**Corded robotic pool cleaner: product brief**

**Who and why**
- For owners of private pools who want floor and walls cleaned without standing there with a pole.
- We are a consumer brand and sell through pool dealers. The cleaner is made for us under contract, and the dealers do the repairs.
- Yearly volume: 40,000.
- Upper-middle price: cost matters, but a leak or an early return costs us more.

**What it must do**
- Drive over floors and up vertical walls of concrete or smooth tile, and scrub both.
- Travel at 0.15 m/s or more.
- Filter at least 11 m³ of water an hour with a clean filter, and hold back particles of 0.1 mm.
- Hold 3.5 litres of debris, 1 kg wet.
- Show a light at the front.

**Handling**
- One person lifts it out by its handle, full of water: allow 200 N. Leave 30 mm for the fingers.
- It drains by itself when lifted.
- The owner empties the filter from above, without tools.
- A 12 mm test finger must not reach the pump's moving parts when the cleaner is closed.
- Dealers change tracks or tyres and brushes with a screwdriver.

**Limits**
- Without cable, within 540 mm long, 450 mm wide and 390 mm high.
- No more than 10 kg dry, without cable.

**Environment**
- Chlorinated or salt water down to 5 m, IP68; strong sun when stored.

**Must work with**
- Our poolside supply: 24 V class (about 27 V at its terminals), 180 W, current-limited, with the on/off button.
- Our floating cable: 18 m long, 9 mm across, two cores of 1.5 mm². It must not twist up as the cleaner turns.

---

Heights are from the treads, x runs forward from the rear axle.

**1. What the pool asks**
- Wall: trimmed with floats, the flooded cleaner should weigh about 0.5 kg in water, so 5 N pull it down the wall.
- Depth: 5 m of water is 49 kPa. On a dry box 120 × 284 mm that is 1.7 kN.
- Lifting: 200 N at the handle.
- Power: 180 W for pump, drives, light and the loss in the cable.

**2. Staying on the wall: tracks and a jet**
Nearly all pumped water leaves upward through 16 slots at the rear of the lid, about 2,500 mm² in all. An estimated 16.7 m³/h (4.6 kg/s) leaves at 1.9 m/s and presses the cleaner on with 8 to 9 N. Carrying 5 N then needs a friction coefficient of about 0.6. With one driven pair of wheels, only about half of the press-on force would give grip, and the coefficient would have to be 1.2. So each side gets a TPU track that drives on its whole length.

The tracks have 94 teeth at 11.1 mm and run on wheels of 38 and 21 teeth. They are moulded 9 mm short, which gives about 40 N in each run without a tensioner.

**3. The pump stands ahead of the basket**
Above the basket, the motor (96 mm) and its seals and water tube (65 mm) would start at 244 mm and end above 400 mm, over the height limit. Side by side along x, basket (138 mm) and motor block (120 mm) fit between the axles.

**4. One dry box for three motors**
Separate housings would each need a lid seal and a cable entry. One PP-GF30 case holds both drive motors, the pump motor and the controller.
- Sixteen screws squeeze a 2.5 mm O-ring into a 1.9 mm groove, by 24 per cent.
- Ribs stiffen floor and lid. Two posts stop 0.2 mm under the lid, so that at depth the two support each other.
- The drive shafts have one pressure seal each, the pump two with grease between.
- The gearmotors lie back to back, 272 mm over their faces. With gears and 36 mm tracks outside them, the cleaner is 402 mm wide.

**5. One ring gear drives wheel and brush**
A motor on the wheel's own axis would need 4.6 N m, 1.7 times the 2.7 N m of a 42 mm gearbox, and its sealed shaft would carry the track's pull. Instead a 12-tooth acetal pinion runs in a 54-tooth ring inside the front wheel.
- Speed: 110 / 4.5 = 24.4 rpm; at 0.422 m a turn, 0.17 m/s.
- Force: the controller limits the motor to 1.2 A, about 1.03 N m. After friction about 4 N m reach the wheel, or 60 N at the track's pitch radius of 67 mm and 56 N at its treads. The tracks slip on a wall long before that.
- The wheel turns on an acetal bushing over a fixed 28 mm stub. Track tension (80 N, 29 mm out) and, with a jammed brush, the tooth forces of both small gears (170 N, 20 mm out) stress the hollow stub to about 5 MPa.
- The front roller's gear is the same moulding as the pinion, in the same ring. The brush turns at 110 rpm, so its tips pass the floor faster than the cleaner travels, and scrub.

**6. Rollers in halves**
Each roller is split in the middle, so that each half follows its own track in a turn. The front halves meet on a centre pin; a 10 × 1 mm stainless tube keeps the rear ones in line. Soft brush rings are stretched onto 50 mm PVC tubes. Two foam rings on the rear roller reach 10 mm past the treads and are squashed onto smooth tile.

**7. From the floor slot to the lid**
Water enters a 26 × 150 mm slot, between soft lips, and rises into the basket. Four mesh panels of about 70 microns give some 0.08 m². A cloth sleeve falls shut over the inlet when the pump stops. The water then passes the impeller (76 mm in a 78 mm tube) and a clear manifold, and the lid itself is the duct to the jet. Sponge gaskets seal basket and manifold under the lid. Bars and vanes at the water tube leave gaps under 12 mm.

**8. Lifting it out**
The handle sits at the front, so the cleaner hangs nose up and drains at its rear, through six windows behind a rubber flap. The handle's ends rest on two pegs each, 50 N a peg. The four body screws lie behind the handle, at x = 38 and 190. While the tail is still down, the front pair takes 200 × (340 − 38) / (190 − 38) = 400 N, 200 N a screw. A hollow in the top panel leaves 35 mm for the fingers.

**9. Current and cable**
Pump 4 A, drives at most 1.2 A each, light 0.04 A: 155 W at 24 V. The cable loses about 3 V of the supply's 27 V, so with the pump at 4 A and both drives at their limit the supply gives 6.44 A × 27 V = 174 W. With 1.4 A for each drive it would have to give 185 W, 5 W more than it can. A swivel with a slip ring lets it untwist; the short lead behind it ends in a sealed plug on the motor block. Each kind of lead has its own plug series on the controller.

**10. Materials and making at 40,000 a year**
This volume pays for moulds, so nearly all plastic pieces are moulded.
- ASA for chassis and skin, against sun; walls mostly 2.5 to 3.2 mm, with draft. Rails and handle are two shells each, to avoid thick sections.
- Acetal for the small gears and the bearings, with 0.3 mm of play at wheels and rollers to pass grit.
- PP for basket and front wheels; clear copolyester for manifold and light.
- Roller tubes extruded and sawn; filter frames moulded onto die-cut mesh; pinion hubs sintered; gaskets die-cut.
- Bought: motors, seals, connectors, slip ring, stainless screws and pins.

**Assembly**
1. Build the motor block with seals, motors, controller, impeller, water tube and pinions.
2. Fit intake strip, drain flap, springs and both rollers to the chassis.
3. Lay in the side floats, lower the block, screw it down, slide in the doors.
4. Fit bushings, front wheels and discs; clip on the side faces; stretch on the tracks; clip on the covers.
5. Dress the body with light, front float, panels, bumper, rails, handle and cheeks; lower it and drive four screws.
6. Mate the two plugs through the bay, click on the manifold, drop in the basket, pin on the lid.

**Service**
- Basket and manifold lift out by hand.
- Wheel covers come off to reach one screw a wheel; brush rings slide off over the tube's end. The front roller's centre screw lies under the nose, so for its brushes the body comes off too.

**Check against the brief**
- Volume: the processes suit 40,000 a year; cycle times and cavities are still to be worked out.
- Speed: met, 0.17 m/s against 0.15 at the motor's rated speed.
- Walls and scrubbing: to be tested. The friction of 0.6 is the weak spot on slimy tile. If the tracks slip there, the jet must press harder or the floats carry more.
- Filtered flow: to be tested. The estimate is 13 m³/h through the mesh; the rest of the pump's flow leaks past it.
- Particles: the 70 micron weave holds them; leakage at the basket's joints is to be tested.
- Debris: met. The basket encloses about 5 litres and keeps over 4 beside its inlet, for the 3.5 asked. Carrying 1 kg wet is to be tested.
- Light: fitted; visibility to be tested.
- Lift of 200 N: to be tested, with the loads above. Finger room: met, 35 mm over the hollow and about 33 mm at the lid's front edge, where 30 are needed.
- Draining: to be tested.
- Emptying without tools, from above: met; latch, bail and bottom catch work by hand.
- Test finger: met. With the lid shut, the jet's slots are 3.6 mm wide, and the mesh panels stand between the intake and the pump; the water tube's bars and vanes leave gaps under 12 mm.
- Dealer repairs: met with a screwdriver. It prises off the covers, the tracks then stretch off, and screws free the brushes, though the front brushes take longer.
- Size: met, 483 × 402 × 349 mm over free brushes and foam, within 540 × 450 × 390 mm.
- Mass: estimated at 9 kg; to be weighed.
- 5 m, IP68: to be tested. Between screws the O-ring's squeeze is lower, and creep lowers it further. What is left midway has to be worked out; if too little, the flange needs more screws.
- Sun, chlorine and salt: to be tested.
- Supply: not shown yet. (4 + 2 × 1.2 + 0.04) A × 27 V = 174 W of 180 W, but the 0.2 A left must cover the controller's own current, the spread of the drives' limits and any pump current over 4 A. All three are to be measured; if they take more, the controller must throttle the pump. Limiting each drive to 1.2 A instead of 1.4 A costs about a seventh of its top torque, and the scrubbing test must show that the brushes can spare it. The 9 mm cable fits the swivel's 9.2 mm bore. Cable twist: to be tested.
- Cost: not costed; pieces and moulds must be priced before release.

Still open: without a tensioner, a quarter less track tension uses up the reserve at full pull. The TPU's relaxation must be measured; if it reaches that, the tracks need a tensioner. The centre of buoyancy lies only about 6 mm above the centre of mass, so the cleaner rights itself weakly. Should it stay on its back in the pool, foam must move from the side floats to the top.

design.py (build123d, millimetres) builds the pieces and their assembly, and ends with product, the parts list, where each made piece names the folder of its shop programs. Its other words: bodies: what moves as one, the first standing still; joins: how the copies of a body hold; joints: a tree, each at 0 in the pose drawn; stops: copies that meet at the end of a range; couples: gears, screws, belts and cables; rolls: how it runs on the floor; cables: drawn only; order: each copy with the way it comes from, and how far; show: about six seconds of the product at work; along: threaded on before the wire is fixed; limbs: a latch, tab or flap that bends as part of its piece; yearly: how many are made in a year; spec: the ratings, loads, sizes and flows of such a product; drives: what moves each axis; tools: tool points with their payload. Part 1 of 4:

FILE: design.py
"""Corded, tracked pool cleaner. x runs forward from the rear axle, y across, z up from its treads."""

import functools
import math

from build123d import *


def tan(degrees):
    return math.tan(math.radians(degrees))


def polar(r, degrees, x=0, y=0):
    return x + r * math.cos(math.radians(degrees)), y + r * math.sin(math.radians(degrees))


WALL, DRAFT, RIB_DRAFT = 2.5, 1, 0.6
COVE, ROOT = WALL / 2, 0.7  # inside radii: between walls, and at the foot of ribs and bosses
HALF_WIDTH = 200
PILOT, CLEAR, BOSS = 3.2, 4.5, 8  # for 4 mm thread-forming screws
SMALL_PILOT, SMALL_CLEAR, SMALL_BOSS = 2.3, 3.3, 6  # for 2.9 mm ones
BEAD, BARB = 0.45, 0.7  # round snap beads, and barbs on arms
LIP, LIP_RAMP = 0.4, 0.7  # the lip that holds the front wheel's cover; its ramp of 30 degrees lets it strip off the core
GASKET, GASKET_SQUEEZE = 6, 1.8  # sponge under the lid; it still seals when the mouldings stack up 0.7 high or low
RUNNING = 0.3  # wet plastic bearings pass grit
PIN_HOLE, PIN_RIDGES, HINGE_PIN, BAIL_PIN = 4, 4.25, 16, 10  # grooved pins
LUG, EAR_OFFSET = 4.4, 4.9  # each hinge is a lug between two ears
LID_PIN, LID_PIN_HEAD, CLIP_GROOVE, CLIP_THICK, CLIP_D = 55, (6, 1), 3.2, 0.6, 7  # the lid's headed pins and their E-clips

# Tracks and wheels. Their pieces are built along their own z, measured outward from the robot's middle plane.
TOOTH_PITCH, TRACK_TEETH, FRONT_TEETH, REAR_TEETH = 11.1, 94, 38, 21
BELT, TREAD, TOOTH, GUIDE = 3, 3.5, 4.5, 8
TRACK_IN, TRACK_OUT = 163.5, 199.5
# The track is drawn as moulded, so much inside its place on the wheels: 9 short in 1043. In TPU of 92 Shore A that is 40 N in each run,
# and the return run stays taut up to a pull of 80 N, where the drive gives 60 at the most.
STRETCH = 1.45
GUIDE_IN, GUIDE_OUT = 189.5, 196.5  # the long teeth
FACE_IN, FACE_BEVEL, FACE_RISE = HALF_WIDTH - WALL, 9, 1.2
FRONT_R, REAR_R = (n * TOOTH_PITCH / math.tau for n in (FRONT_TEETH, REAR_TEETH))
FRONT_Z, REAR_Z = (r + BELT / 2 + TREAD for r in (FRONT_R, REAR_R))
WEDGE = 0  # half the angle between the runs, at which the loop closes
for _ in range(6):
    WHEELBASE = (TRACK_TEETH * TOOTH_PITCH - math.pi * (FRONT_R + REAR_R)) / 2 - math.radians(WEDGE) * (FRONT_R - REAR_R)
    WEDGE = math.degrees(math.atan2(FRONT_R - REAR_R, WHEELBASE))
CENTRES = math.hypot(WHEELBASE, FRONT_R - REAR_R)
FRONT_COVER_R, REAR_FACE_R, REAR_CAP_R = 64.5, 34, 25
WHEEL_IN, WEB_OUT = 164.5, GUIDE_IN - 0.7
WEB_IN = WEB_OUT - WALL
SPOKES, FRONT_LIP_R, REAR_LIP_R = 4, 54, 24
SKIRT_END, GATE_INSET, GATE_PAD = FACE_IN - 5.5, 1.7, 2.4  # the front cover's gate lies on a pad of its skirt, inside the wheel
CAP_CLIP_X, CAP_CLIP, CAP_CLIP_PLAY = 22.4, (1.6, 8), 0.1  # the rear cap's two arms, which hook behind its wheel's web
STUB_D, STUB_END, BUSH_D, BUSH_SEAT, BUSH_RIBS = 28, 190, 33, 161, 8  # the bushing stands still, and crush ribs centre it on its stub
FACE_HOOKS, FACE_HOOK_WIDTH = (62, 262), 12  # along the line between the axles
FACE_POSTS = ((100, 13), (220, 0))

# The pinion and the roller's gear run in one ring inside the front wheel
MODULE, PINION_TEETH, RING_TEETH, SHIFT, BACKLASH = 2, 12, 54, 0.3, 0.4
PINION_ADDENDUM, RING_ADDENDUM = 1, 0.85  # in modules: the contact ratio is 1.5, and 1.3 with all play taken up
GEAR_IN, GEAR_OUT, PINION_HUB_IN, PINION_COLLAR, PINION_TAP = 165, 179, 148.3, (18.4, 2), 10
PINION_PLAY, PINION_PILOT, SHAFT_FIT = 0.1, 2.5, 0.04  # the hub in its holder, the holder's depth in the motor block, the hub on the motor's shaft
GEAR_CENTRES = MODULE * (RING_TEETH - PINION_TEETH) / 2
PINION_ANGLE, ROLLER_ANGLE = 145, -45
PINION_X, PINION_Z = polar(GEAR_CENTRES, PINION_ANGLE, WHEELBASE, FRONT_Z)
ROLLER_X, ROLLER_Z = polar(GEAR_CENTRES, ROLLER_ANGLE, WHEELBASE, FRONT_Z)

# Rollers: each is two halves, so that each half follows its own track. The front ones meet on a centre pin, the rear ones share an axle
TUBE_D, TUBE_WALL, TUBE_IN, TUBE_OUT, PLUG_DEPTH = 50, 2, 7, 143.5, 16
KEY_WIDTH, KEY_LENGTH = 6, 4  # the adapter's key, in a notch of the tube
JOURNAL_D, BEARING_IN, BEARING_OUT, HEX, HEX_END = 16, 146.5, 163.5, 11, 176
PIN_D, PIN_LENGTH, AXLE_WALL, AXLE_LENGTH, FLOOD_R, FLOOD_D = 10, 50, 1, 320, 17, 5
SLEEVE, SLEEVE_BORE, FINS, FIN_SLIT = 2, 0.98 * TUBE_D, 12, 1.5  # soft sleeves are stretched onto the tubes
FRONT_BRUSH_R, REAR_BRUSH_R, FOAM_R = 46, 49, 52  # drawn free: they reach 3.6, 7 and 10 past the treads, and the floor bends and squashes them
FRONT_SEGMENTS, REAR_SEGMENTS, CHEVRON = 7, 4, 6
END_BRUSH, FOAM_WIDTH = 10, 44
FOAM_OUT = TUBE_OUT - END_BRUSH
FRONT_SEGMENT, REAR_SEGMENT = (TUBE_OUT - TUBE_IN) / FRONT_SEGMENTS, (FOAM_OUT - FOAM_WIDTH - TUBE_IN) / REAR_SEGMENTS
SEAT_D, HOLDER_EARS, HOLDER_SEAT = 23, 19.5, 158

# Chassis
TUB_WALL, FLOOR_Z, KNEE_Z, TUB_Y, TUB_LEAN = 2.8, 14, 70, 153, 3.7
TUB_REAR, TUB_RAKE, TUB_FRONT, TUB_CORNER, REAR_BOW = 35, 10, 360, 22, 0.045  # the rear corners' x at the knee; the bow is a slope
REAR_ARCH, FRONT_ARCH, HOOD_END, RIM_Z = FOAM_R + 2, FRONT_BRUSH_R + 3, 398, 122
PLATE_Y = 152.3
THROAT_X, THROAT, THROAT_TOP, LIP_GAP = 131, (26, 150), 42, 6  # the intake slot, and the gap under its lips
BODY_SCREWS, TOWER_TOP = ((38, 118), (190, 118)), 145
SPRINGS, SPRING_D, SPRING_WIRE, SPRING_GRIP = ((THROAT_X - 47, 78), (THROAT_X + 47, 78)), 16, 1, 0.1
SPRING_BARBS, SPRING_BARB, SPRING_BARB_Z = 3, 0.2, 2  # they stand above the foot coil, which opens 0.5 to pass them
STRIP, STRIP_STUDS, STUD_D = (76, 250), (0, 50, 110), 5
DRAIN_WINDOWS, DRAIN_PITCH, DRAIN_X, DRAIN_STUDS, DRAIN_STUD_X = 6, 28, 49, (14, 42, 70), 37  # between the foam rings
DOOR_WIDTH, CRADLE_Y = 30, 46
SEAT_RIB, SEAT_GAP, THROAT_SEAT = 2, 14, 5.2  # the ribs that the basket stands on; they stop short of the corners, so that the tub drains

# Skin. Each line is (value at x = 0, change for each mm forward).
SIDE_Y, SIDE_TOE, SIDE_LEAN = 157, 0.018, 0.057  # the plane of cheek and rail
SHOULDER, CREASE, SEAM, HEM = (306.5, -0.11), (266, -0.107), (219, -0.333), (201.5, -0.368)
SHOULDER_Y, BULGE, SEAM_LOW, HEM_LOW = 134.5, 5, 130, 116
WINDOW = [(205, 241, 3), (380, 222), (380, 168), (223, 198, 11)]  # the cheek's recess, at its mouth
VENT_COVER = [(214, 239, 2), (380, 221), (380, 171), (229, 200, 9)]
CHEEK_SCREWS, VENT_SCREWS = ((75, 232), (165, 228), (170, 184), (290, 165)), ((230, 220), (318, 205))
# Rail: points on its outer and its inner edge, from the rear foot to the front one
RAIL = [(6, 217.8, 35, 208.2), (10, 248, 39, 243), (16, 282, 44, 270), (26, 300, 49, 281), (43, 313, 59, 289), (70, 325, 80, 296), (102, 334, 106, 301),
        (138, 339, 139, 304), (179, 338, 178, 303), (243, 331, 240, 296), (300, 326, 295, 291), (333, 320, 317, 288), (352, 307, 330, 280),
        (363, 283, 337, 265), (371, 245, 343, 238), (384, 175, 356, 170), (393, 124, 365, 124)]
RAIL_SPLIT, RAIL_CHAMFER, RAIL_INNER = 13, 5, (127, 0.04)  # the inner face's y at z = 0, and its change with z
RAIL_SCREWS, RAIL_PEGS = ((64, 306), (150, 321), (230, 315), (300, 308)), ((23, 240), (354, 246), (371, 166))
RAIL_PEG_PLAY = 0.8  # the middle peg locates the rail's shells; the other two have this play each way in slots that point at it
RAIL_FEET, RAIL_SEAT_Y, RAIL_CUP, RAIL_AIR_HOLE = ((22, 228), (25, 252), (369, 190), (375, 142)), 141, 13, (132, 329)
# Handle, between the rails
HANDLE_AT, HANDLE_TILT = (340, 0, 298), 45
HANDLE = [(0, -20, 26, 16), (55, -21, 26, 15.5), (105, -24, 27, 14), (145, -31, 29, 12)]  # y, rear edge, front edge, crown
HANDLE_DEPTH, HANDLE_PEGS, HANDLE_PEG_D, HANDLE_SCREWS = 11, (-11, 11), 9, (-100, 0, 100)
SPINE_X, GATE_Y, GATE_NOTCH = 2, 50, (6, 1)  # each shell's gate lies on its spine, under a notch in the other's
# Body
BODY_WALL = 3.2
DECK_Z, BODY_Y, BODY_NOTCH, BODY_REAR_Y, BAY = 266, 153.5, 46, 134, (48, 292.3, 108)
BAND = [(-2, 0, 900), (5, 171, 12), (257, 160.3, 2000), (420, 160.3)]
BULKHEAD, DECK_END = (362, -0.193), 312  # x at the low seam, and its change with z
WING_Y, WING_FOOT = 129.6, 124
CABLE_AT, CABLE_D, RELIEF_SEAT = (308, -85), 9, 272
RELIEF_HOLE, RELIEF_FLATS, RELIEF_PANEL = 15.9, 14.3, 3.2  # strain relief bushing for a 9.2 cord
SIDE_TABS, REAR_TAB = (130, 200), 45  # x and y of the tabs that back the chassis' rim against the pump's suction
TAB_THICK, TAB_PLAY, TAB_LEAD = 2, 0.3, (3, 7)  # the last is their lead-in, across and down
PANEL_SCREWS, PANEL_Y = (303, 112), 127
# Lid: x, height of its edge, crown
LID = [(28, 285, 6), (34, 292, 8), (48, 299, 10), (72, 304, 11), (105, 306, 10), (140, 305, 9), (180, 301, 8), (243, 293, 7), (296, 286, 7)]
LID_FOOT, LID_SEAM, LID_SPLIT, LID_END = DECK_Z + 0.3, 188, 248, 292
HINGE_X, HINGE_Z, HINGES, HEEL, RIB_FOOT, LID_OPEN = 23, 271.5, (82, 118), 10, 38, 105
JET_SLOTS, JET_FIRST, JET_PITCH, JET_WIDTH, JET_FIELDS, AIR_HOLES = 4, 38, 9, 3.6, ((8, 74), (90, 110)), (236, 104)
LINER_SCREWS, GRIP_SCREWS, LID_BOSS = ((108, 112), (225, 112), (238, 54)), ((270, 65), (270, 110)), 14
LATCH_WIDTH, LATCH_THICK, LATCH_ROOT, LATCH_BARB, LATCH_OPEN = 40, 1.7, LID_FOOT + 20, 1.3, 4.5
# Nose: the top panel's roof as for the lid, and the plans of the front panel's foot and head
ROOF = [(290, 287, 7), (308, 282, 1), (335, 265, -7), (365, 241, -4), (385, 225, 0), (408, 209, 3)]
NOSE_FOOT, NOSE_HEAD, NOSE_SEAM = [(405, 0, 500), (399, 100, 40), (387, PANEL_Y, 6)], [(401, 0, 500), (393, 88, 70), (374, PANEL_Y, 6)], 199
# The hollow under the handle, which leaves the fingers 35: its floor, its half width at the front end, and the lean of its sides
SCOOP, SCOOP_Y, SCOOP_LEAN = [(303, LID_FOOT + WALL, 4), (336, 236, 30), (420, 218)], 55, 10
LENS, LIGHT_Z, LIGHT_BACK, LEAD_HOLE = (80, 14), 190, 376, 21.6
LIGHT_WALL = 2
LIGHT_SCREWS = ((57, 180), (57, 200), (22, 172))
BUMPER = [(408, 0, 500), (403, 100, 60), (393, 158, 8)]
BUMPER_REAR, BUMPER_LOW, GRILLE_FRONT, GRILLE = 369, 96, 412, [(82, 88, 4), (67, 130, 5)]
GRILLE_SLOTS, GRILLE_PITCH, GRILLE_SLOT, BUMPER_SCREW_Z, BUMPER_SEAT = 7, 18, 9, 108, 384
PANEL_SEAT_Y = 68  # the front panel stands on two pads of the bumper

# Motor block
CASE_WALL, CASE, CASE_FLOOR, CASE_RIM = 3, (226, 346.5, 142), 70.5, 124
FLANGE, FLANGE_HEIGHT, CORD, GROOVE = 5, 4, 2.5, (3.4, 1.9)
CASE_SCREWS, CASE_END_SCREWS, CASE_SCREW_OUT, CASE_EARS = (27, 81, 135), (254, 294), 4.5, (212, 100)
CASE_RIBS, LID_RIB, LID_BORDER = (60, 110), 11, 5
CASE_POST_X, CASE_POST, CASE_POST_GAP = 296.5, (3.5, 16), 0.2  # between board and drive motors; at depth, the case's floor and lid meet on them
MOTOR_FACE, SEAL_SEAT = 136, 147.5
GEAR_D, GEAR_MOTOR, GEAR_GEAR, GEAR_CAN, GEAR_PCD, GEAR_BOSS, GEAR_DEEP = 42, 41.8, 50, 67, 32, 25, 8  # 42 mm planetary gear motor
SHAFT_D, SHAFT_FLAT, SHAFT_CUT, SHAFT_LENGTH, MOTOR_BOSS = 8, 7, 10, 22, 2.5
SEAL_OD, SEAL_W, SEAL_DEPTH, PUMP_SEALS = 22, 7, 7.3, 2  # shaft seal 8 x 22 x 7; the pump has two, with grease between them
PUMP_X, PUMP_D, PUMP_LENGTH, PUMP_PCD, PUMP_SHAFT, PUMP_TERMINALS = 266, 60, 96, 44, 36, (4, 108)
LID_TOP = CASE_RIM + CASE_WALL
PUMP_SEAL_Z, PUMP_SCREW_Z = LID_TOP + 1.2, CASE_RIM + 9
PUMP_SEAT = PUMP_SEAL_Z + SEAL_DEPTH + (PUMP_SEALS - 1) * SEAL_W
BOARD, BOARD_AT, BOARD_HOLES = (60, 92, 1.6), (264, -85, 82.5), (26, 42)
SOCKETS = {"supply": (14, -30), "pump": (-10, 39), "right drive": (23, 4), "left drive": (23, 24), "light": (-22, 22)}  # on the board
# Each kind of lead has a series of its own, so that no plug fits another's socket: JST NV, JST VH, Molex Micro-Fit 3.0, JST XH
SOCKET_PITCH = {"supply": 5, "pump": 3.96, "right drive": 3, "left drive": 3, "light": 2.5}
PLUG_X, PLUG_Y = 293, abs(CABLE_AT[1])
SUPPLY_PLUG, LIGHT_PLUG = (17, 20, 25, 55), (13, 15, 19, 46)  # sealed connectors: thread in the panel, coupling thread, width, height when mated
SOCKET_FLANGE, SOCKET_NOSE, SOCKET_TAIL, SOCKET_CUPS, SOCKET_NUT, PLUG_PINS = 3, 13, 9, 4, 3.5, 2.5
DESICCANT = (50, 46, 14)
IMPELLER_D, IMPELLER_Z, HUB_D, HUB_HEIGHT, BLADES, BLADE_SPAN, BLADE_RISE = 76, 149, 24, 14, 4, 70, 7.5
BLADE_ROOT, BLADE_TIP, BLADE_EDGE = 2.9, 1.8, 0.8  # thickness at mid-chord, and at the leading and trailing edges
BLADE_MID = 2  # the middle of the leading edge above the hub's foot
DUCT_D, DUCT_LOW, DUCT_TOP, DUCT_FEET, VANE_Z, VANES, GUARD_BARS = 78, 146, 188.5, CASE_RIBS[0], 171, 5, 24
PLENUM, PLENUM_TOP, CHIMNEY, CHIMNEY_FOOT = 92, 200, (230, 286, 42), 240
CHIMNEY_GASKET = (2, -5)  # a gasket's edges, from the outside of the rim that it seals
# The floats trim the flooded robot: it weighs about 0.5 kg in water, and its centre of buoyancy lies 6 above its centre of mass
SIDE_FLOAT, FLOAT_PEGS, NOSE_PEGS, FLOAT_PEG = (240, 308, 58, 134), ((252, 90), (296, 90)), ((92, 150),), (5, 14)
NOSE_FLOAT, FLOAT_WINDOW, FLOAT_BRIDGE = (330, 121), (68, 164, 208), 11
LIGHT_CASE, LIGHT_PLATE, LIGHT_BOARD, LIGHT_HOLES, LEAD_D = (98, 27, 12.5), (126, 167, 205), (88, 18, 1.6), 39, 5

# Basket
BASKET_X, BASKET, BASKET_LOW, BASKET_LEDGE, BASKET_TOP, COLLAR_INSET = THROAT_X, (138, 204), 31.5, 229, 244, 6
PANEL_HEIGHT, PANEL_Z, LONG_PANEL, SHORT_PANEL, MESH, PANEL_FLANGE = 168, 133, 166, 102, 0.5, 4
BAIL_Z, BAIL, BAIL_HUB, BAIL_HOLE = 235, (4, 10), 6.5, PIN_HOLE - 0.08
BOTTOM_Z, BOTTOM_LIP, BOTTOM_HINGE_Y, BOTTOM_OPEN = BASKET_LOW - WALL, 4, 82, 271.6
BASKET_GASKET, DIP_Z = (2, -5), BASKET_TOP + GASKET - GASKET_SQUEEZE
BOTTOM_HINGE = (BASKET_X + BASKET[0] / 2 + 11, BASKET_LOW + 5)
CATCH_Z, CATCH_WIDTH, CATCH_ARM, CATCH_GAP, CATCH_THICK, CATCH_BARB, CATCH_OPEN = 47.5, 16, 48, 1.3, 1.7, 1.1, 6
INLET_TOP, SLEEVE_LOW, SLEEVE_HEIGHT, BASKET_LIFT = 52, 36, 80, 400

# Swivel: where its robot end floats and which way it points, and the course of the lead's foam sleeve, from the robot to its collar
SWIVEL_AT, SWIVEL_HEADING, SWIVEL_DIP, SWIVEL_D, SWIVEL_LENGTH, SWIVEL_NUT = (267, -848, 355), -55, 6, 38, 100, 12
LEAD = [(313, -96, 320), (322, -121, 338), (331, -165, 361), (340, -248, 402), (348, -338, 430), (349, -438, 443), (343, -538, 433), (329, -608, 413),
        (305, -687, 387), (282, -758, 369)]
FOAM_SLEEVE_D, COLLAR = 14, (15, 7)
TAIL_STEP, TAIL_D, TAIL_END = (28, SWIVEL_LENGTH + 7), 21, SWIVEL_LENGTH + 28
SPINDLE_D, SLIP_RING, BALL_D, BALL_AT = 16, (22, 26, 40), 40, 195
THREAD_D, THREAD_PITCH, THREAD_DEPTH, THREAD_CREST, THREAD_PLAY = 35, 3, 0.85, 0.9, 0.2  # the nut's moulded thread, as on a bottle's cap
DETENT = 0.35
WEAR_SLEEVE = (0.28, 11)  # the wall and the length of the sleeve that the swivel's seal runs on
FERRULE, CUP_D, CUP_RESIN, CUP_FLOORS = (12, 10), 12.6, 10, (8, TAIL_END - 4)  # each cable's ferrule lies in a cup, under resin
POTTING = (1.1, 8)  # the ring of resin that seals the light's lead in its spout: thickness and length


# ---------------------------------------------------------------- drafted shapes


def on(line, x):
    return line[0] + line[1] * x


def box(x0, x1, y0, y1, r=0):
    """The corners of a rectangle, rounded by r."""
    return [(x0, y0, r), (x1, y0, r), (x1, y1, r), (x0, y1, r)]


def centred(x, y, length, width, r=0):
    return box(x - length / 2, x + length / 2, y - width / 2, y + width / 2, r)


def twin(half):
    """An outline from its half at positive second coordinates; corners on the middle line stand once."""
    return [*half, *((x, -y, *r) for x, y, *r in reversed(half) if y)]


def across(half):
    """An outline from its half at positive first coordinates."""
    return [*half, *((-x, y, *r) for x, y, *r in reversed(half) if x)]


def pairs(spots):
    """Each (x, y) on both sides of the robot."""
    return [(x, side * y) for x, y in spots for side in ((1, -1) if y else (1,))]


def pairs_across(spots):
    """Each (y, z) on both sides of the robot."""
    return [(y, z) for z, y in pairs([(z, y) for y, z in spots])]


def rounded(corners, z=0, grow=0):
    """Corners (x, y[, radius]) moved outward by grow, at height z: for each, a point, or an arc's start, middle, end and centre."""
    points = [Vector(c[0], c[1], z) for c in corners]
    turn = math.copysign(1, sum(a.X * b.Y - a.Y * b.X for a, b in zip(points, points[1:] + points[:1])))
    marks = []
    for k, (p, corner) in enumerate(zip(points, corners)):
        u, v = (p - points[k - 1]).normalized(), (points[(k + 1) % len(points)] - p).normalized()
        m, n = (Vector(w.Y, -w.X) * turn for w in (u, v))
        mitre, convex = (m + n) / (1 + m.dot(n)), math.copysign(1, u.cross(v).Z * turn)
        p = p + mitre * grow
        if len(corner) < 3 or not corner[2]:
            marks.append([p])
            continue
        r = max(corner[2] + convex * grow, 0.3) * convex
        centre = p - mitre * r
        marks.append([centre + m * r, centre + mitre.normalized() * r, centre + n * r, centre])
    return marks


def outline(corners, z=0, grow=0, move=lambda p: p):
    marks = [[move(p) for p in mark[:3]] for mark in rounded(corners, z, grow)]
    edges = []
    for a, b in zip(marks, marks[1:] + marks[:1]):
        edges += [Edge.make_three_point_arc(*a)] if len(a) > 1 else []
        edges.append(Edge.make_line(a[-1], b[0]))
    return Wire(edges)


def between(low, z0, high, z1, grow0=0, grow1=0, at=Plane.XY):
    """The solid between two outlines with like corners: planes, cones and ruled faces."""
    lows, highs = rounded(low, z0, grow0), rounded(high, z1, grow1)
    faces = [Face(outline(low, z0, grow0)), Face(outline(high, z1, grow1))]
    for a, b, c, d in zip(lows, highs, lows[1:] + lows[:1], highs[1:] + highs[:1]):
        if len(a) > 1 and math.hypot(a[3].X - b[3].X, a[3].Y - b[3].Y) < 1e-7:
            u, v = a[0] - a[3], a[1] - a[3]
            faces.append(Face.revolve(Edge.make_line(a[0], b[0]), 2 * u.get_angle(v), Axis(a[3], (0, 0, u.cross(v).Z))))
        elif len(a) > 1:
            faces.append(Face.make_surface_from_curves(*(Edge.make_three_point_arc(*m[:3]) for m in (a, b))))
        p, q, r, s = a[:3][-1], c[0], d[0], b[:3][-1]
        flat = abs((q - p).normalized().cross((r - s).normalized()).Z) < 1e-9
        faces.append(Face(Wire.make_polygon([p, q, r, s])) if flat else Face.make_surface_from_curves(Edge.make_line(p, q), Edge.make_line(s, r)))
    return Solid(Shell(faces)).transform_shape(at.reverse_transform)


def prism(corners, z0, z1, draft=DRAFT, grow=0, at=Plane.XY):
    """An outline raised from z0 to z1; it shrinks on the way by its draft."""
    return between(corners, z0, corners, z1, grow, grow - abs(z1 - z0) * tan(draft), at)


def along_y(corners, y0=-400, y1=400, draft=0, grow=0):
    """The same for an outline of (x, z)."""
    return prism(corners, -y0, -y1, draft, grow, Plane.XZ)


def along_x(corners, x0, x1, draft=DRAFT, grow=0):
    """The same for an outline of (y, z)."""
    return prism(corners, x0, x1, draft, grow, Plane.YZ)


def turned(profile, x=0, y=0, at=Plane.XY, angle=360, start=0):
    """A profile of (radius, z[, corner radius]) revolved about the upright through x, y."""
    face = Face(outline(profile)).rotate(Axis.X, 90).rotate(Axis.Z, start)
    return Solid.revolve(face, angle, Axis.Z).transform_shape(Plane(at.location * Pos(x, y)).reverse_transform)


def peg(x, y, z0, z1, d, draft=RIB_DRAFT, at=Plane.XY):
    """A round boss or hole from z0, where it is d across, to z1."""
    return turned([(0, z0), (d / 2, z0), (d / 2 - abs(z1 - z0) * tan(draft), z1), (0, z1)], x, y, at)


def peg_y(x, z, y0, y1, d, draft=RIB_DRAFT):
    return peg(x, z, -y0, -y1, d, draft, Plane.XZ)


def peg_x(y, z, x0, x1, d, draft=RIB_DRAFT):
    return peg(y, z, x0, x1, d, draft, Plane.YZ)


def pilot(x, y, mouth, end, d=PILOT, at=Plane.XY):
    """A screw's pilot hole with its lead-in."""
    way = math.copysign(1, end - mouth)
    return turned([(0, mouth - way), (d / 2 + 0.4, mouth - way), (d / 2 + 0.4, mouth), (d / 2 + 0.03, mouth + way * 0.6),
                   (d / 2 + 0.03 - abs(end - mouth) * tan(RIB_DRAFT), end), (0, end)], x, y, at)


def pilot_y(x, z, mouth, end, d=PILOT):
    return pilot(x, z, -mouth, -end, d, Plane.XZ)


def behind(point, normal):
    """All that lies behind a plane."""
    plane = Plane(point, z_dir=Vector(normal).normalized())
    return Solid.make_box(2000, 2000, 1000, Plane(plane.from_local_coords((-1000, -1000, -1000)), plane.x_dir, plane.z_dir))


def whole(shapes):
    """The result of a boolean as one shape."""
    solids = shapes.solids()
    return solids[0] if len(solids) == 1 else Compound(list(solids))


def common(first, *others):
    for other in others:
        first = whole(first & other)
    return first


def inside_corners(part, where=lambda p: True):
    """The edges at which two faces form a sharp inside corner, and whose middle lies there."""
    sides = {}
    for face in part.faces():
        for edge in face.edges():
            sides.setdefault(edge, []).append(face)
    sharp = lambda edge, faces: (n := [f.normal_at(edge @ 0.5) for f in faces])[0].cross(n[1]).dot(edge % 0.5) < -0.5
    return [edge for edge, faces in sides.items() if len(faces) == 2 and where(edge @ 0.5) and sharp(edge, faces)]


def hexagon(flats):
    return [polar(flats / math.sqrt(3), 60 * k) for k in range(6)]


def about_z(solid, count, first=0):
    return [solid.rotate(Axis.Z, first + 360 * k / count) for k in range(count)]


def both_sides(*solids):
    return [*solids, *(s.mirror(Plane.XZ) for s in solids)]


def smooth(rows, parts):
    """Rows on a smooth curve through the given ones, at steps of about parts in their first two numbers."""
    steps = [math.dist(a[:2], b[:2]) for a, b in zip(rows, rows[1:])]
    rates = [[(v - u) / h for u, v in zip(a, b)] for a, b, h in zip(rows, rows[1:], steps)]
    slopes = [rates[0], *([(p * j + q * i) / (i + j) for p, q in zip(a, b)] for a, b, i, j in zip(rates, rates[1:], steps, steps[1:])), rates[-1]]
    out, count = [], round(sum(steps) / parts)
    for i in range(count + 1):
        s, k = i * sum(steps) / count, 0
        while k < len(steps) - 1 and s > steps[k]:
            s, k = s - steps[k], k + 1
        t, h = s / steps[k], steps[k]
        out.append([(1 + 2 * t) * (1 - t) ** 2 * a + t * (1 - t) ** 2 * h * p + t * t * (3 - 2 * t) * b + t * t * (t - 1) * h * q
                    for a, b, p, q in zip(rows[k], rows[k + 1], slopes[k], slopes[k + 1])])
    return out


def gear_outline(teeth, tip, root, thicker, z):
    """Involute teeth of 20 degrees between two radii, the first along x; thicker is added to each at the pitch circle."""
    pitch = MODULE * teeth / 2
    base = pitch * math.cos(math.radians(20))
    involute = lambda r: math.tan(a := math.acos(min(base / r, 1))) - a
    half = lambda r: math.degrees((MODULE * (math.pi / 2 + 2 * SHIFT * tan(20)) + thicker) / (2 * pitch) + involute(pitch) - involute(r))
    radii = [root + (tip - root) * k / 5 for k in range(6)]
    edges = []
    for k in range(teeth):
        spot = lambda r, way, more=0: Vector(*polar(r, 360 * (k + more) / teeth + way * half(r)), z)
        edges += [Edge.make_spline([spot(r, -1) for r in radii], parameters=range(6)), Edge.make_three_point_arc(spot(tip, -1), spot(tip, 0), spot(tip, 1)),
                  Edge.make_spline([spot(r, 1) for r in radii[::-1]], parameters=range(6)),
                  Edge.make_three_point_arc(spot(root, 1), spot(root, 0, 0.5), spot(root, -1, 1))]
    return Wire(edges)


def gear(teeth, tip, root, thicker, z0, z1):
    """Teeth from z0, where they are largest, to z1, with draft."""
    less = abs(z1 - z0) * tan(RIB_DRAFT)
    return Solid.make_loft([gear_outline(teeth, tip, root, thicker, z0), gear_outline(teeth, tip - less, root - less, thicker - 2.4 * less, z1)], ruled=True)


# ---------------------------------------------------------------- tracks, wheels and rollers

TRACK_LOOP = TRACK_TEETH * TOOTH_PITCH - math.tau * STRETCH  # as moulded


def track_place(s):
    """The place s along the moulded track's pitch line from its rearmost point, over the top; local y points outward."""
    small, large = REAR_R - STRETCH, FRONT_R - STRETCH
    rear = math.radians(90 - WEDGE) * small
    way, s = (1, s) if s <= TRACK_LOOP / 2 else (-1, TRACK_LOOP - s)
    if s <= rear:
        angle = 180 - math.degrees(s / small)
        x, y = polar(small, angle)
    elif s <= rear + WHEELBASE:
        angle = 90 + WEDGE
        x, y = polar(s - rear, WEDGE, *polar(small, angle))
    else:
        angle = math.degrees((TRACK_LOOP / 2 - s) / large)
        x, y = polar(large, angle, CENTRES)
    return Location((x, way * y, 0), (0, 0, way * angle - 90))


def loop_face(grow):
    """The area inside the fitted track's pitch line, grown."""
    rear, front = (Vector(polar(r + grow, 90 + WEDGE, x)) for r, x in ((REAR_R, 0), (FRONT_R, CENTRES)))
    low = lambda p: Vector(p.X, -p.Y)
    return Face(Wire([Edge.make_line(rear, front), Edge.make_three_point_arc(front, (CENTRES + FRONT_R + grow, 0), low(front)),
                      Edge.make_line(low(front), low(rear)), Edge.make_three_point_arc(low(rear), (-REAR_R - grow, 0), rear)]))


@functools.cache
def make_track():
    inner, outer = -BELT / 2, BELT / 2
    tread = prism(across([(3.6, outer - 0.6), (1.4, outer + TREAD)]), TRACK_IN, TRACK_OUT, 0)
    tooth = prism(across([(2.4, inner + 0.6), (1.5, inner - TOOTH)]), TRACK_IN + 1, GUIDE_IN, 0)
    guide = prism(across([(2.4, inner + 0.6), (2.4 - 0.9 * (GUIDE + 0.6) / (TOOTH + 0.6), inner - GUIDE)]), GUIDE_IN, GUIDE_OUT, 0)
    places = [track_place(k * TRACK_LOOP / TRACK_TEETH) for k in range(TRACK_TEETH)]
    with BuildPart() as track:
        with BuildSketch(Plane.XY.offset(TRACK_IN)):
            add(loop_face(outer - STRETCH))
            add(loop_face(inner - STRETCH), mode=Mode.SUBTRACT)
        extrude(amount=TRACK_OUT - TRACK_IN)
        with Locations(*places[::2]):
            add(tread)
        with Locations(*places):
            add(whole(tooth.fuse(guide)))
    return track.part


def rim_r(pitch_r):
    return pitch_r - BELT / 2 - TOOTH - 0.8


def sprocket_ribs(pitch_r, teeth, first):
    """The ribs between which the track's teeth lie."""
    rib = prism(twin([(rim_r(pitch_r) - 1, 2), (pitch_r - BELT / 2 - 0.05, 1.6)]), WEB_OUT, WHEEL_IN, RIB_DRAFT)
    return about_z(rib, teeth, first + 180 / teeth)


def snap_lip(r):
    """A wheel's mouth from the face inward: lead-in, lip, ramp, and the room behind it for a cover's bead."""
    return [(r + 0.4, FACE_IN), (r, FACE_IN - 0.6), (r, FACE_IN - 1.5), (r + LIP, FACE_IN - 1.5 - LIP_RAMP), (r + LIP - 0.1, WEB_OUT)]


def snap_cover(r, lip, rise):
    """A wheel's cover; its middle rises behind a bevel."""
    face = [(0, HALF_WIDTH + rise), (lip - 1, HALF_WIDTH + rise)]
    back = [(lip - 4, FACE_IN + rise), (0, FACE_IN + rise)]
    return turned([*face, (r - 0.05, HALF_WIDTH, 0.8), (r, FACE_IN), (lip - 0.05, FACE_IN), (lip - 0.05, FACE_IN - 1.5),
                   (lip + LIP - 0.05, FACE_IN - 1.5 - LIP_RAMP), (lip + LIP - 0.05, FACE_IN - 3), (lip - 0.6, SKIRT_END), (lip - 1.6, SKIRT_END),
                   (lip - 1.7, FACE_IN), *back])


def spoke_window():
    return prism(twin([(17, 0, 13), (43, 24, 2), (49, 9, 30)]), WEB_OUT + 0.5, WEB_IN - 0.5)


@functools.cache
def make_front_wheel():
    rim, ring = rim_r(FRONT_R), MODULE * RING_TEETH / 2
    bore, hub, hub_end = (BUSH_D + RUNNING) / 2, BUSH_D / 2 + 3, STUB_END - 0.3
    with BuildPart() as wheel:
        add(turned([(ring - 6, WEB_IN), (ring - 6, WHEEL_IN), (rim - 0.3, WHEEL_IN), (rim, WEB_OUT), (FRONT_LIP_R + 2.7, WEB_OUT),
                    (FRONT_LIP_R + 2.5, FACE_IN), *snap_lip(FRONT_LIP_R), (ring - 6, WEB_OUT)]))
        add(sprocket_ribs(FRONT_R, FRONT_TEETH, 0))
        add(gear(RING_TEETH, ring + MODULE * (1.25 + SHIFT), ring - MODULE * (RING_ADDENDUM - SHIFT), BACKLASH, WHEEL_IN - 0.1, WEB_IN),
            mode=Mode.SUBTRACT)
        add(turned([(bore + 0.25, WHEEL_IN + 0.6), (bore + 0.8, WHEEL_IN), (hub, WHEEL_IN), (hub + 0.3, WEB_IN), (ring - 5, WEB_IN), (ring - 5, WEB_OUT),
                    (hub + 0.3, WEB_OUT), (hub + 0.2, hub_end), (bore, hub_end)]))
        add(about_z(prism(box(hub + 4, FRONT_LIP_R - 3, -0.8, 0.8), WEB_OUT - 0.5, WEB_OUT + 4), SPOKES))
        add(about_z(spoke_window(), SPOKES, 45), mode=Mode.SUBTRACT)
    return wheel.part


def make_front_cover():
    with BuildPart() as cover:
        add(snap_cover(FRONT_COVER_R, FRONT_LIP_R, FACE_RISE))
        add(peg(FRONT_LIP_R - GATE_INSET, 0, FACE_IN + FACE_RISE + 0.5, SKIRT_END, GATE_PAD, DRAFT))
    return cover.part


def make_front_bushing():
    bore = (STUB_D + RUNNING) / 2
    rib = turned([(0, BUSH_SEAT + 1), (0.6, BUSH_SEAT + 3), (0.88, STUB_END), (0, STUB_END)], STUB_D / 2 + 0.54)  # drawn as crushed from 0.15
    with BuildPart() as bushing:
        add(turned([(bore + 0.5, BUSH_SEAT), (BUSH_D / 2 + 3.5, BUSH_SEAT), (BUSH_D / 2 + 3.45, WHEEL_IN - 0.3), (BUSH_D / 2 + 0.25, WHEEL_IN - 0.3),
                    (BUSH_D / 2, STUB_END - 0.6),
                    (BUSH_D / 2 - 0.5, STUB_END), (bore - 0.3, STUB_END), (bore, BUSH_SEAT + 0.6)]))
        add(about_z(rib, BUSH_RIBS, 180 / BUSH_RIBS))
        add(about_z(prism(box(bore - 1, BUSH_D / 2 + 1.2, -1.4, 1.4), BUSH_SEAT - 0.5, BUSH_SEAT + 2), 2), mode=Mode.SUBTRACT)  # key onto the stub's lugs
    return bushing.part


def make_wheel_disc():
    pocket = STUB_D / 2 - WALL
    with BuildPart() as disc:
        add(turned([(CLEAR / 2, STUB_END), (BUSH_D / 2 + 4, STUB_END), (BUSH_D / 2 + 3.9, STUB_END + 2.8, 0.6), (CLEAR / 2, STUB_END + 2.8)]))
        add([turned([(pocket - 2.2, STUB_END + 0.5), (pocket - 0.2, STUB_END + 0.5), (pocket - 0.3, STUB_END - 2.2), (pocket - 0.9, STUB_END - 3),
                     (pocket - 2.1, STUB_END - 3)], angle=150, start=start) for start in (15, 195)])  # keys between the stub's webs
    return disc.part


def hex_socket(floor):
    """For the hexagon of an adapter or a hub, with the screw's hole through its floor."""
    return [prism(hexagon(HEX + 0.35), BEARING_OUT - 1, floor, RIB_DRAFT), peg(0, 0, WHEEL_IN - 0.5, WHEEL_IN + 1.1, HEX + 3, 45),
            peg(0, 0, floor - 1, floor + 4, CLEAR, 0)]


GUIDE_R = REAR_R - BELT / 2 - GUIDE - 0.5


def cap_windows(grow=0, end=WEB_IN - 1):
    """In the rear wheel's web, between its ribs: the cap's arms pass them, with room to bend."""
    (thick, wide), edge = CAP_CLIP, CAP_CLIP_X + CAP_CLIP_PLAY
    return about_z(prism(box(edge - thick - BARB - 0.4, edge, -wide / 2 - 0.4, wide / 2 + 0.4), WEB_OUT + 1, end, RIB_DRAFT, grow), 2)


@functools.cache
def make_rear_wheel():
    rim, hub = rim_r(REAR_R), 9
    with BuildPart() as wheel:
        add(turned([(0, WHEEL_IN), (hub - 0.2, WHEEL_IN), (hub + 0.1, WEB_IN), (rim - WALL - 0.3, WEB_IN), (rim - WALL, WHEEL_IN), (rim - 0.3, WHEEL_IN),
                    (rim, WEB_OUT), (GUIDE_R, WEB_OUT + 0.3), (GUIDE_R, FACE_IN - 0.4),
                    (REAR_FACE_R, FACE_IN), (REAR_FACE_R - 0.05, HALF_WIDTH, 0.8), (REAR_CAP_R + 0.4, HALF_WIDTH), (REAR_CAP_R + 0.3, FACE_IN),
                    (REAR_LIP_R + 0.4, FACE_IN), (REAR_LIP_R + 0.1, FACE_IN - 0.6), (REAR_LIP_R, WEB_OUT),
                    (hub - 2.8, WEB_OUT), (hub - 3, HEX_END + WALL), (0, HEX_END + WALL)]))
        add(sprocket_ribs(REAR_R, REAR_TEETH, 180))
        add(about_z(prism(box(hub - 1, rim - 1.5, -1, 1), WEB_IN + 0.5, WHEEL_IN + 3, RIB_DRAFT), 6, 30))
        fillet(inside_corners(wheel.part, lambda p: p.Z < WEB_OUT + 1 or math.hypot(p.X, p.Y) > REAR_CAP_R + 1), ROOT)  # all but the cap's seat
        add(hex_socket(HEX_END) + cap_windows(), mode=Mode.SUBTRACT)
    return wheel.part


CAP_BARB_Z, CAP_TIP = WEB_IN - BARB, WEB_IN - 3.5  # the crest of an arm's barb, and the arm's end


def make_rear_cap():
    """Its skirt centres it in the wheel. The barbs go in on 30 degrees and let go on 45, when the cap is prised off to reach the wheel's screw."""
    (thick, wide), x, r, root = CAP_CLIP, CAP_CLIP_X, REAR_LIP_R - 0.05, FACE_IN + 0.5
    skirt = [(r, root), (r - 0.1, SKIRT_END + 1), (r - 0.6, SKIRT_END), (r - 1.55, SKIRT_END), (r - 1.65, root)]
    arm = [(x - thick, root), (x, root), (x, WEB_IN), (x + BARB, CAP_BARB_Z), (x + BARB, CAP_BARB_Z - 0.6), (x - 0.6, CAP_TIP), (x - thick + 0.2, CAP_TIP)]
    with BuildPart() as cap:
        add(turned([(0, HALF_WIDTH), (REAR_CAP_R - 0.05, HALF_WIDTH, 0.8), (REAR_CAP_R, FACE_IN), (0, FACE_IN)]))
        add(about_z(common(along_y(arm), prism(centred(x, 0, 10, wide), root, CAP_TIP - 1, RIB_DRAFT)), 2))
        fillet(inside_corners(cap.part, lambda p: p.Z > SKIRT_END), ROOT)
        add(about_z(turned(skirt, angle=140, start=20), 2))
        add(peg(0, 0, root, CAP_TIP, GATE_PAD))  # the gate's pin, which ends clear of the screw's head
    return cap.part


def tub_y(z):
    """The chassis' side wall, outside."""
    return TUB_Y + (z - KNEE_Z) * tan(TUB_LEAN if z > KNEE_Z else RIB_DRAFT)


def face_hooks():
    """The side face's two clips: x along the axles' line, the way the barb points, and where it catches."""
    return [(x, way, tub_y(REAR_Z + x * math.sin(math.radians(WEDGE))) - TUB_WALL - 0.15) for x, way in zip(FACE_HOOKS, (-1, 1))]


FACE_EDGE, FACE_BACK = -BELT / 2 - 2.4, FACE_IN + FACE_RISE


def face_form(inset):
    """All under a depth of the side face, whose middle is raised between two bevels."""
    plan = twin([polar(s, WEDGE, *polar(REAR_R + FACE_EDGE, 90 + WEDGE)) for s in (-20, WHEELBASE + 20)])
    top = HALF_WIDTH - inset
    return whole(between(plan, top, plan, top + FACE_RISE, 0, -FACE_BEVEL).fuse(prism(plan, FACE_IN - 5, top, 0)))


@functools.cache
def make_side_face():
    with BuildPart() as face:
        with BuildSketch(Plane.XY.offset(FACE_IN)):
            add(loop_face(FACE_EDGE))
            Circle(REAR_FACE_R + 1.2, mode=Mode.SUBTRACT)
            with Locations((CENTRES, 0)):
                Circle(FRONT_COVER_R + 1.2, mode=Mode.SUBTRACT)
            add(Face(outline(box(13, CENTRES - 28, -80, 80))), mode=Mode.INTERSECT)
        extrude(amount=WALL + FACE_RISE)
        add(face_form(0), mode=Mode.INTERSECT)
        add(face_form(WALL), mode=Mode.SUBTRACT)
        for x, y in pairs(FACE_POSTS):
            add(turned([(3, FACE_BACK + 0.5), (5.6, FACE_BACK + 0.5), (5.1, TUB_Y + 0.1), (3.5, TUB_Y + 0.1)], x, y))
        for side in (1, -1):
            (x0, y0), (x1, y1) = ((x, side * (y or 3)) for x, y in FACE_POSTS)
            add(prism([(x0 + 4.5, y0 - 0.9), (x1 - 3.4, y1 - 0.9), (x1 - 3.4, y1 + 0.9), (x0 + 4.5, y0 + 0.9)], FACE_BACK + 0.5, FACE_BACK - 8, RIB_DRAFT))
        for x, way, catch in face_hooks():
            arm = [(-2.9, FACE_BACK + 0.5), (26, FACE_BACK + 0.5), (26, FACE_BACK), (0, FACE_BACK - 0.4), (0, catch), (BARB + 0.1, catch - 0.05),
                   (BARB + 0.1, catch - 0.8), (-1, catch - 3), (-2.2, catch - 3)]
            add(common(along_y([(x + way * u, z) for u, z in arm]), prism(centred(x, 0, 80, FACE_HOOK_WIDTH + 1), FACE_BACK + 1, catch - 4, RIB_DRAFT)))
            gusset = [(x - way * 2, FACE_BACK + 0.5), (x - way * 11, FACE_BACK + 0.5), (x - way * 2, FACE_BACK - 28)]
            add(common(along_y(gusset), prism(centred(x, 0, 80, 1.8), FACE_BACK + 1, FACE_BACK - 29, RIB_DRAFT)))
    return face.part


def flat_bore(z0, z1, play):
    """For a motor's shaft with its flat toward +x; it has that play at its floor."""
    return common(peg(0, 0, z1, z0, SHAFT_D + play, -RIB_DRAFT), behind((SHAFT_FLAT - SHAFT_D / 2 + play / 2, 0, z1), (1, 0, tan(RIB_DRAFT))))


@functools.cache
def make_pinion():
    """The same moulding is the front roller's gear."""
    pitch = MODULE * PINION_TEETH / 2
    with BuildPart() as pinion:
        add(gear(PINION_TEETH, pitch + MODULE * (PINION_ADDENDUM + SHIFT), pitch - MODULE * (1.25 - SHIFT), 0, GEAR_IN, GEAR_OUT))
        add(hex_socket(HEX_END), mode=Mode.SUBTRACT)
    return pinion.part


HUB_FLOOR, HUB_SHOULDER, COLLAR_OUT = MOTOR_FACE + SHAFT_LENGTH, WHEEL_IN - 0.5, PINION_HUB_IN + PINION_COLLAR[1]


def hub_bore():
    """The motor's shaft with its flat, as it enters the hub."""
    r = (SHAFT_D + SHAFT_FIT) / 2
    round_ = turned([(0, PINION_HUB_IN - 1), (r + 0.5, PINION_HUB_IN - 1), (r + 0.5, PINION_HUB_IN), (r, PINION_HUB_IN + 0.5), (r, HUB_FLOOR), (0, HUB_FLOOR)])
    return common(round_, behind((SHAFT_FLAT - SHAFT_D + r, 0, 0), (1, 0, 0)))


def hub_blank():
    with BuildPart() as blank:
        add([peg(0, 0, PINION_HUB_IN, COLLAR_OUT, PINION_COLLAR[0], 0), peg(0, 0, PINION_HUB_IN, HUB_SHOULDER, JOURNAL_D, 0)])
        add(prism(hexagon(HEX), HUB_SHOULDER - 1, HEX_END, 0))
        add(hub_bore(), mode=Mode.SUBTRACT)
    return blank.part


def make_pinion_hub():
    """Steel bears on the shaft's flat (51 MPa at 1.03 N m), and a hexagon on the pinion (5 MPa). Its collar keeps it behind the holder."""
    with BuildPart() as hub:
        add(hub_blank())
        add([peg(0, 0, HEX_END + 1, HEX_END - PINION_TAP, 4, 0), peg(0, 0, HEX_END, HUB_FLOOR - 1, 3.3, 0)], mode=Mode.SUBTRACT)
    return hub.part

def make_pinion_holder():
    """The hub's bearing, next to the teeth. Its pilot enters the motor block, its barrel lies in the chassis' wall and is screwed to it."""
    r, pilot_r, start, step = (JOURNAL_D + PINION_PLAY) / 2, SEAL_OD / 2 - 0.04, SEAL_SEAT + 0.5, SEAL_SEAT + PINION_PILOT + 0.3
    with BuildPart() as holder:
        add(turned([(0, start), (pilot_r - 0.4, start), (pilot_r - 0.02, start + 0.6), (pilot_r, step), (SEAT_D / 2 - 0.05, step),
                    (SEAT_D / 2 + 0.04, HOLDER_SEAT), (SEAT_D / 2 - 0.02, BEARING_OUT), (0, BEARING_OUT)]))
        add(prism(centred(0, 0, 2 * HOLDER_EARS + 9, 10, 4), HOLDER_SEAT, HOLDER_SEAT + WALL))
        add(turned([(0, start - 1), (PINION_COLLAR[0] / 2 + 0.25, start - 1), (PINION_COLLAR[0] / 2 + 0.2, COLLAR_OUT + 0.3), (r + 0.5, COLLAR_OUT + 0.3),
                    (r + 0.12, COLLAR_OUT + 0.9), (r, BEARING_OUT), (r, BEARING_OUT + 1), (0, BEARING_OUT + 1)]), mode=Mode.SUBTRACT)
        add([peg(x, 0, HOLDER_SEAT - 1, HOLDER_SEAT + 4, SMALL_CLEAR, 0) for x in (-HOLDER_EARS, HOLDER_EARS)], mode=Mode.SUBTRACT)
    return holder.part


def tube_plug(flange, way):
    """A ribbed cup that is pressed into a roller tube whose end lies at z = flange; way points into the tube. Four holes let the tube flood and drain."""
    r, end = TUBE_D / 2 - TUBE_WALL, flange + way * PLUG_DEPTH
    cup = turned([(0, flange - way * WALL), (TUBE_D / 2 - 0.05, flange - way * WALL), (TUBE_D / 2, flange), (r - 0.4, flange), (r - 0.6, end), (r - 2.5, end),
                  (r - 2.7, flange), (0, flange)])
    rib = turned([(0, flange - way), (1.2, flange - way), (1.2, flange + way * 2.8), (1.08, end - way * 1.5), (0, end - way * 1.5)], r - 1.152)  # a crush rib
    return whole(cup.fuse(*about_z(rib, 12, 15)).cut(*about_z(peg(FLOOD_R, 0, flange - way * (WALL + 1), flange + way, FLOOD_D, DRAFT), 4, 45)))


def axle_bore(mouth, end):
    """For the centre pin or the rear axle, with its lead-in."""
    r = PIN_D / 2 + 0.1
    wide = r + (end - mouth) * tan(RIB_DRAFT)
    return turned([(0, mouth - 1), (wide + 0.6, mouth - 1), (wide + 0.6, mouth), (wide, mouth + 0.6), (r, end), (0, end)])


def make_adapter():
    shoulder = WHEEL_IN - 0.5
    with BuildPart() as adapter:
        add(tube_plug(TUBE_OUT, -1))
        add(prism(box(TUBE_D / 2 - TUBE_WALL - 1.5, TUBE_D / 2 - 0.3, -KEY_WIDTH / 2, KEY_WIDTH / 2), TUBE_OUT + 1, TUBE_OUT - KEY_LENGTH, grow=-0.05))
        add(turned([(0, TUBE_OUT + 1), (JOURNAL_D / 2 + 0.2, TUBE_OUT + 1), (JOURNAL_D / 2, shoulder - 0.5), (JOURNAL_D / 2 - 0.5, shoulder), (0, shoulder)]))
        add(prism(hexagon(HEX + 0.2), shoulder - 1, HEX_END, RIB_DRAFT))
        add(about_z(prism(box(PIN_D / 2 + 1.5, TUBE_D / 2 - 3.5, -0.8, 0.8), TUBE_OUT + 0.5, TUBE_OUT - 8, RIB_DRAFT), 4))
        add([axle_bore(TUBE_OUT, AXLE_LENGTH / 2 + 0.3), pilot(0, 0, HEX_END, AXLE_LENGTH / 2 - 1)], mode=Mode.SUBTRACT)
    return adapter.part


def make_inner_plug():
    with BuildPart() as plug:
        add(tube_plug(TUBE_IN, 1))
        add(peg(0, 0, TUBE_IN - 1, PIN_LENGTH / 2, PIN_D + 5.5))
        add(about_z(prism(box(PIN_D / 2 + 2, TUBE_D / 2 - 3.5, -0.8, 0.8), TUBE_IN - 0.5, TUBE_IN + 12, RIB_DRAFT), 4))
        add(axle_bore(TUBE_IN - WALL, PIN_LENGTH / 2 + 1), mode=Mode.SUBTRACT)
    return plug.part


def make_rear_axle():
    """It runs through both halves of the rear roller into their journals, and keeps them in line against the tracks' pull."""
    with BuildPart() as axle:
        with BuildSketch():
            Circle(PIN_D / 2)
            Circle(PIN_D / 2 - AXLE_WALL, mode=Mode.SUBTRACT)
        extrude(amount=AXLE_LENGTH / 2, both=True)
    return axle.part


def make_roller_tube():
    with BuildPart() as tube:
        with BuildSketch(Plane.XY.offset(TUBE_IN)):
            Circle(TUBE_D / 2)
            Circle(TUBE_D / 2 - TUBE_WALL, mode=Mode.SUBTRACT)
        extrude(amount=TUBE_OUT - TUBE_IN)
        with BuildSketch(Plane.YZ):
            with Locations((0, TUBE_OUT)):
                SlotCenterToCenter(2 * KEY_LENGTH, KEY_WIDTH, rotation=90)
        extrude(amount=TUBE_D, mode=Mode.SUBTRACT)
    return tube.part


def brush(length, r, slit):
    """A soft ring with one row of fins, which lie in the mould's line of draw; several stand side by side on a tube."""
    with BuildPart() as sleeve:
        with BuildSketch():
            Circle(TUBE_D / 2 + SLEEVE)
            Circle(SLEEVE_BORE / 2, mode=Mode.SUBTRACT)
        extrude(amount=length)
        add(about_z(prism(twin([(TUBE_D / 2 + 1, 1.1), (r, 0.6)]), 0, length - slit, RIB_DRAFT), FINS))
    return sleeve.part


def make_front_brush():
    return brush(FRONT_SEGMENT, FRONT_BRUSH_R, FIN_SLIT)


def make_rear_brush():
    return brush(REAR_SEGMENT, REAR_BRUSH_R, FIN_SLIT)


def make_end_brush():
    return brush(END_BRUSH, REAR_BRUSH_R, 0)


def make_foam_ring():
    with BuildPart() as ring:
        with BuildSketch(Plane.XY.offset(FOAM_OUT - FOAM_WIDTH)):
            Circle(FOAM_R)
            Circle(SLEEVE_BORE / 2, mode=Mode.SUBTRACT)
        extrude(amount=FOAM_WIDTH)
        fillet(ring.edges().filter_by(GeomType.CIRCLE).group_by(SortBy.RADIUS)[-1], 3)
    return ring.part


def journal_bore():
    r = (JOURNAL_D + RUNNING) / 2
    return turned([(0, BEARING_IN - 1), (r + 0.8, BEARING_IN - 1), (r + 0.8, BEARING_IN), (r + 0.2, BEARING_IN + 0.6), (r, BEARING_OUT + 1),
                   (0, BEARING_OUT + 1)])


def make_rear_bushing():
    flange = PLATE_Y - 3.2
    with BuildPart() as bushing:
        add(turned([(0, BEARING_IN), (SEAT_D / 2 + 3, BEARING_IN), (SEAT_D / 2 + 2.95, flange), (SEAT_D / 2 - 0.9, flange), (SEAT_D / 2 - 1.1, BEARING_OUT),
                    (0, BEARING_OUT)]))
        add(about_z(prism(box(9, SEAT_D / 2 - 0.03, -1.4, 1.4), flange - 1, BEARING_OUT - 0.8, RIB_DRAFT), 12))
        add(journal_bore(), mode=Mode.SUBTRACT)
    return bushing.part


def make_roller_holder():
    with BuildPart() as holder:
        add([peg(0, 0, HOLDER_SEAT + 1, BEARING_IN, SEAT_D - 0.2), peg(0, 0, HOLDER_SEAT, BEARING_OUT, SEAT_D + 0.6)])
        add(prism(centred(0, 0, 2 * HOLDER_EARS + 11, 12, 5), HOLDER_SEAT, HOLDER_SEAT + WALL))
        add([journal_bore(), *(peg(x, 0, HOLDER_SEAT - 1, HOLDER_SEAT + 4, CLEAR, 0) for x in (-HOLDER_EARS, HOLDER_EARS))], mode=Mode.SUBTRACT)
    return holder.part


def make_centre_holder():
    """It hangs from the hood; its y points up."""
    with BuildPart() as holder:
        add([prism(across([(9, -9, 8.9), (9, FRONT_ARCH - 0.8), (4, FRONT_ARCH)]), 0, way * 1.8) for way in (1, -1)])
        add([peg(0, 0, 0, way * (TUBE_IN - WALL - 0.3), PIN_D + 5.5) for way in (1, -1)])
        add(peg_y(0, 0, FRONT_ARCH, FRONT_ARCH - 14, BOSS - 0.4, 0))
        add([peg(0, 0, -9, 9, PIN_D - 0.08, 0), pilot_y(0, 0, FRONT_ARCH, FRONT_ARCH - 12)], mode=Mode.SUBTRACT)
    return holder.part


# ---------------------------------------------------------------- chassis

FLOOR_TOP = FLOOR_Z + TUB_WALL
HOOD_TOP, REAR_RIM_Z = ROLLER_Z + FRONT_ARCH + TUB_WALL, HEM[0] + 9.5
ARCHES = [(REAR_ARCH + 1, FLOOR_Z, 6), (ROLLER_X - FRONT_ARCH - 1.5, FLOOR_Z, 6), (ROLLER_X - FRONT_ARCH, ROLLER_Z + FRONT_ARCH, FRONT_ARCH - 1),
          (440, ROLLER_Z + FRONT_ARCH + 0.2),
          (440, 300), (-60, 300), (-60, REAR_Z + REAR_ARCH), (REAR_ARCH - 0.5, REAR_Z + REAR_ARCH, REAR_ARCH - 1)]
REAR_PLATE = [(-17, REAR_Z - 18, 8), (50, FLOOR_Z + 1), (64, FLOOR_Z + 1), (64, 68), (40, 68), (-17, REAR_Z + 18, 8)]
FRONT_PLATE = [(330, FLOOR_Z + 2), (410, 24, 8), (410, 66, 15), (HOOD_END, HOOD_TOP - 1), (350, HOOD_TOP - 1), (330, 60)]


@functools.cache
def tub_form(inset):
    def plan(z):
        rear, y = TUB_REAR - (z - KNEE_Z) * tan(TUB_RAKE), tub_y(z)
        middle = rear - REAR_BOW * TUB_Y
        front = TUB_FRONT + (z - RIM_Z) * tan(DRAFT) * (2 * inset / TUB_WALL - 1)  # this wall thickens toward the hood
        return twin([(middle, 0, 900), (middle + REAR_BOW * y, y, TUB_CORNER), (front, y, 5)])

    lower, upper = (between(plan(a), a, plan(b), b, -inset, -inset) for a, b in ((0, KNEE_Z), (KNEE_Z, 225 + inset)))
    return common(whole(lower.fuse(upper)), along_y(ARCHES, grow=-inset))


def above_rim():
    """The rim ends close under the ledge of the body's band, so that the pump draws through the intake and not through this seam."""
    rim, top, low = (SEAM[0] - BODY_WALL - 0.5, SEAM[1]), REAR_RIM_Z, SEAM_LOW - BODY_WALL - 0.3
    return along_y([(-60, top), *(((z - rim[0]) / rim[1], z) for z in (top, low)), (TUB_FRONT - 7, low), (TUB_FRONT - 5, RIM_Z), (460, RIM_Z), (460, 320),
                    (-60, 320)])


def throat(grow, z0, z1, draft=DRAFT):
    return prism(centred(THROAT_X, 0, *THROAT, 10), z0, z1, draft, grow)


def towers():
    return [(x, y, TOWER_TOP) for x, y in pairs(BODY_SCREWS)] + [(x, y, CASE_RIM - FLANGE_HEIGHT) for x, y in pairs([CASE_EARS])]


def tower(x, y, top, inset=0):
    """A hollow cone from the floor, with a screw boss on its top."""
    r = 6.6 - inset
    return turned([(0, 5), (r + (top - 5) * tan(RIB_DRAFT), 5), (r + 12 * tan(RIB_DRAFT), top - 12 - inset),
                   *([(BOSS / 2 + 0.3, top - 10), (BOSS / 2, top), (0, top)] if not inset else [(0, top - 12 - inset)])], x, y)


def strip_studs():
    return pairs([(THROAT_X + way * STRIP[0] / 2 - way * 6, y) for way in (1, -1) for y in STRIP_STUDS])


def drain_windows():
    return [prism(centred(DRAIN_X, (k - (DRAIN_WINDOWS - 1) / 2) * DRAIN_PITCH, 9, DRAIN_PITCH - 6, 1), 85, 50, RIB_DRAFT, 0.2) for k in range(DRAIN_WINDOWS)]


def door_slot():
    half = DOOR_WIDTH / 2
    return along_y([(PINION_X - half, PINION_Z), (PINION_X + half, PINION_Z), (PINION_X + half + 0.3, 130), (PINION_X - half - 0.3, 130)], 145, 170)
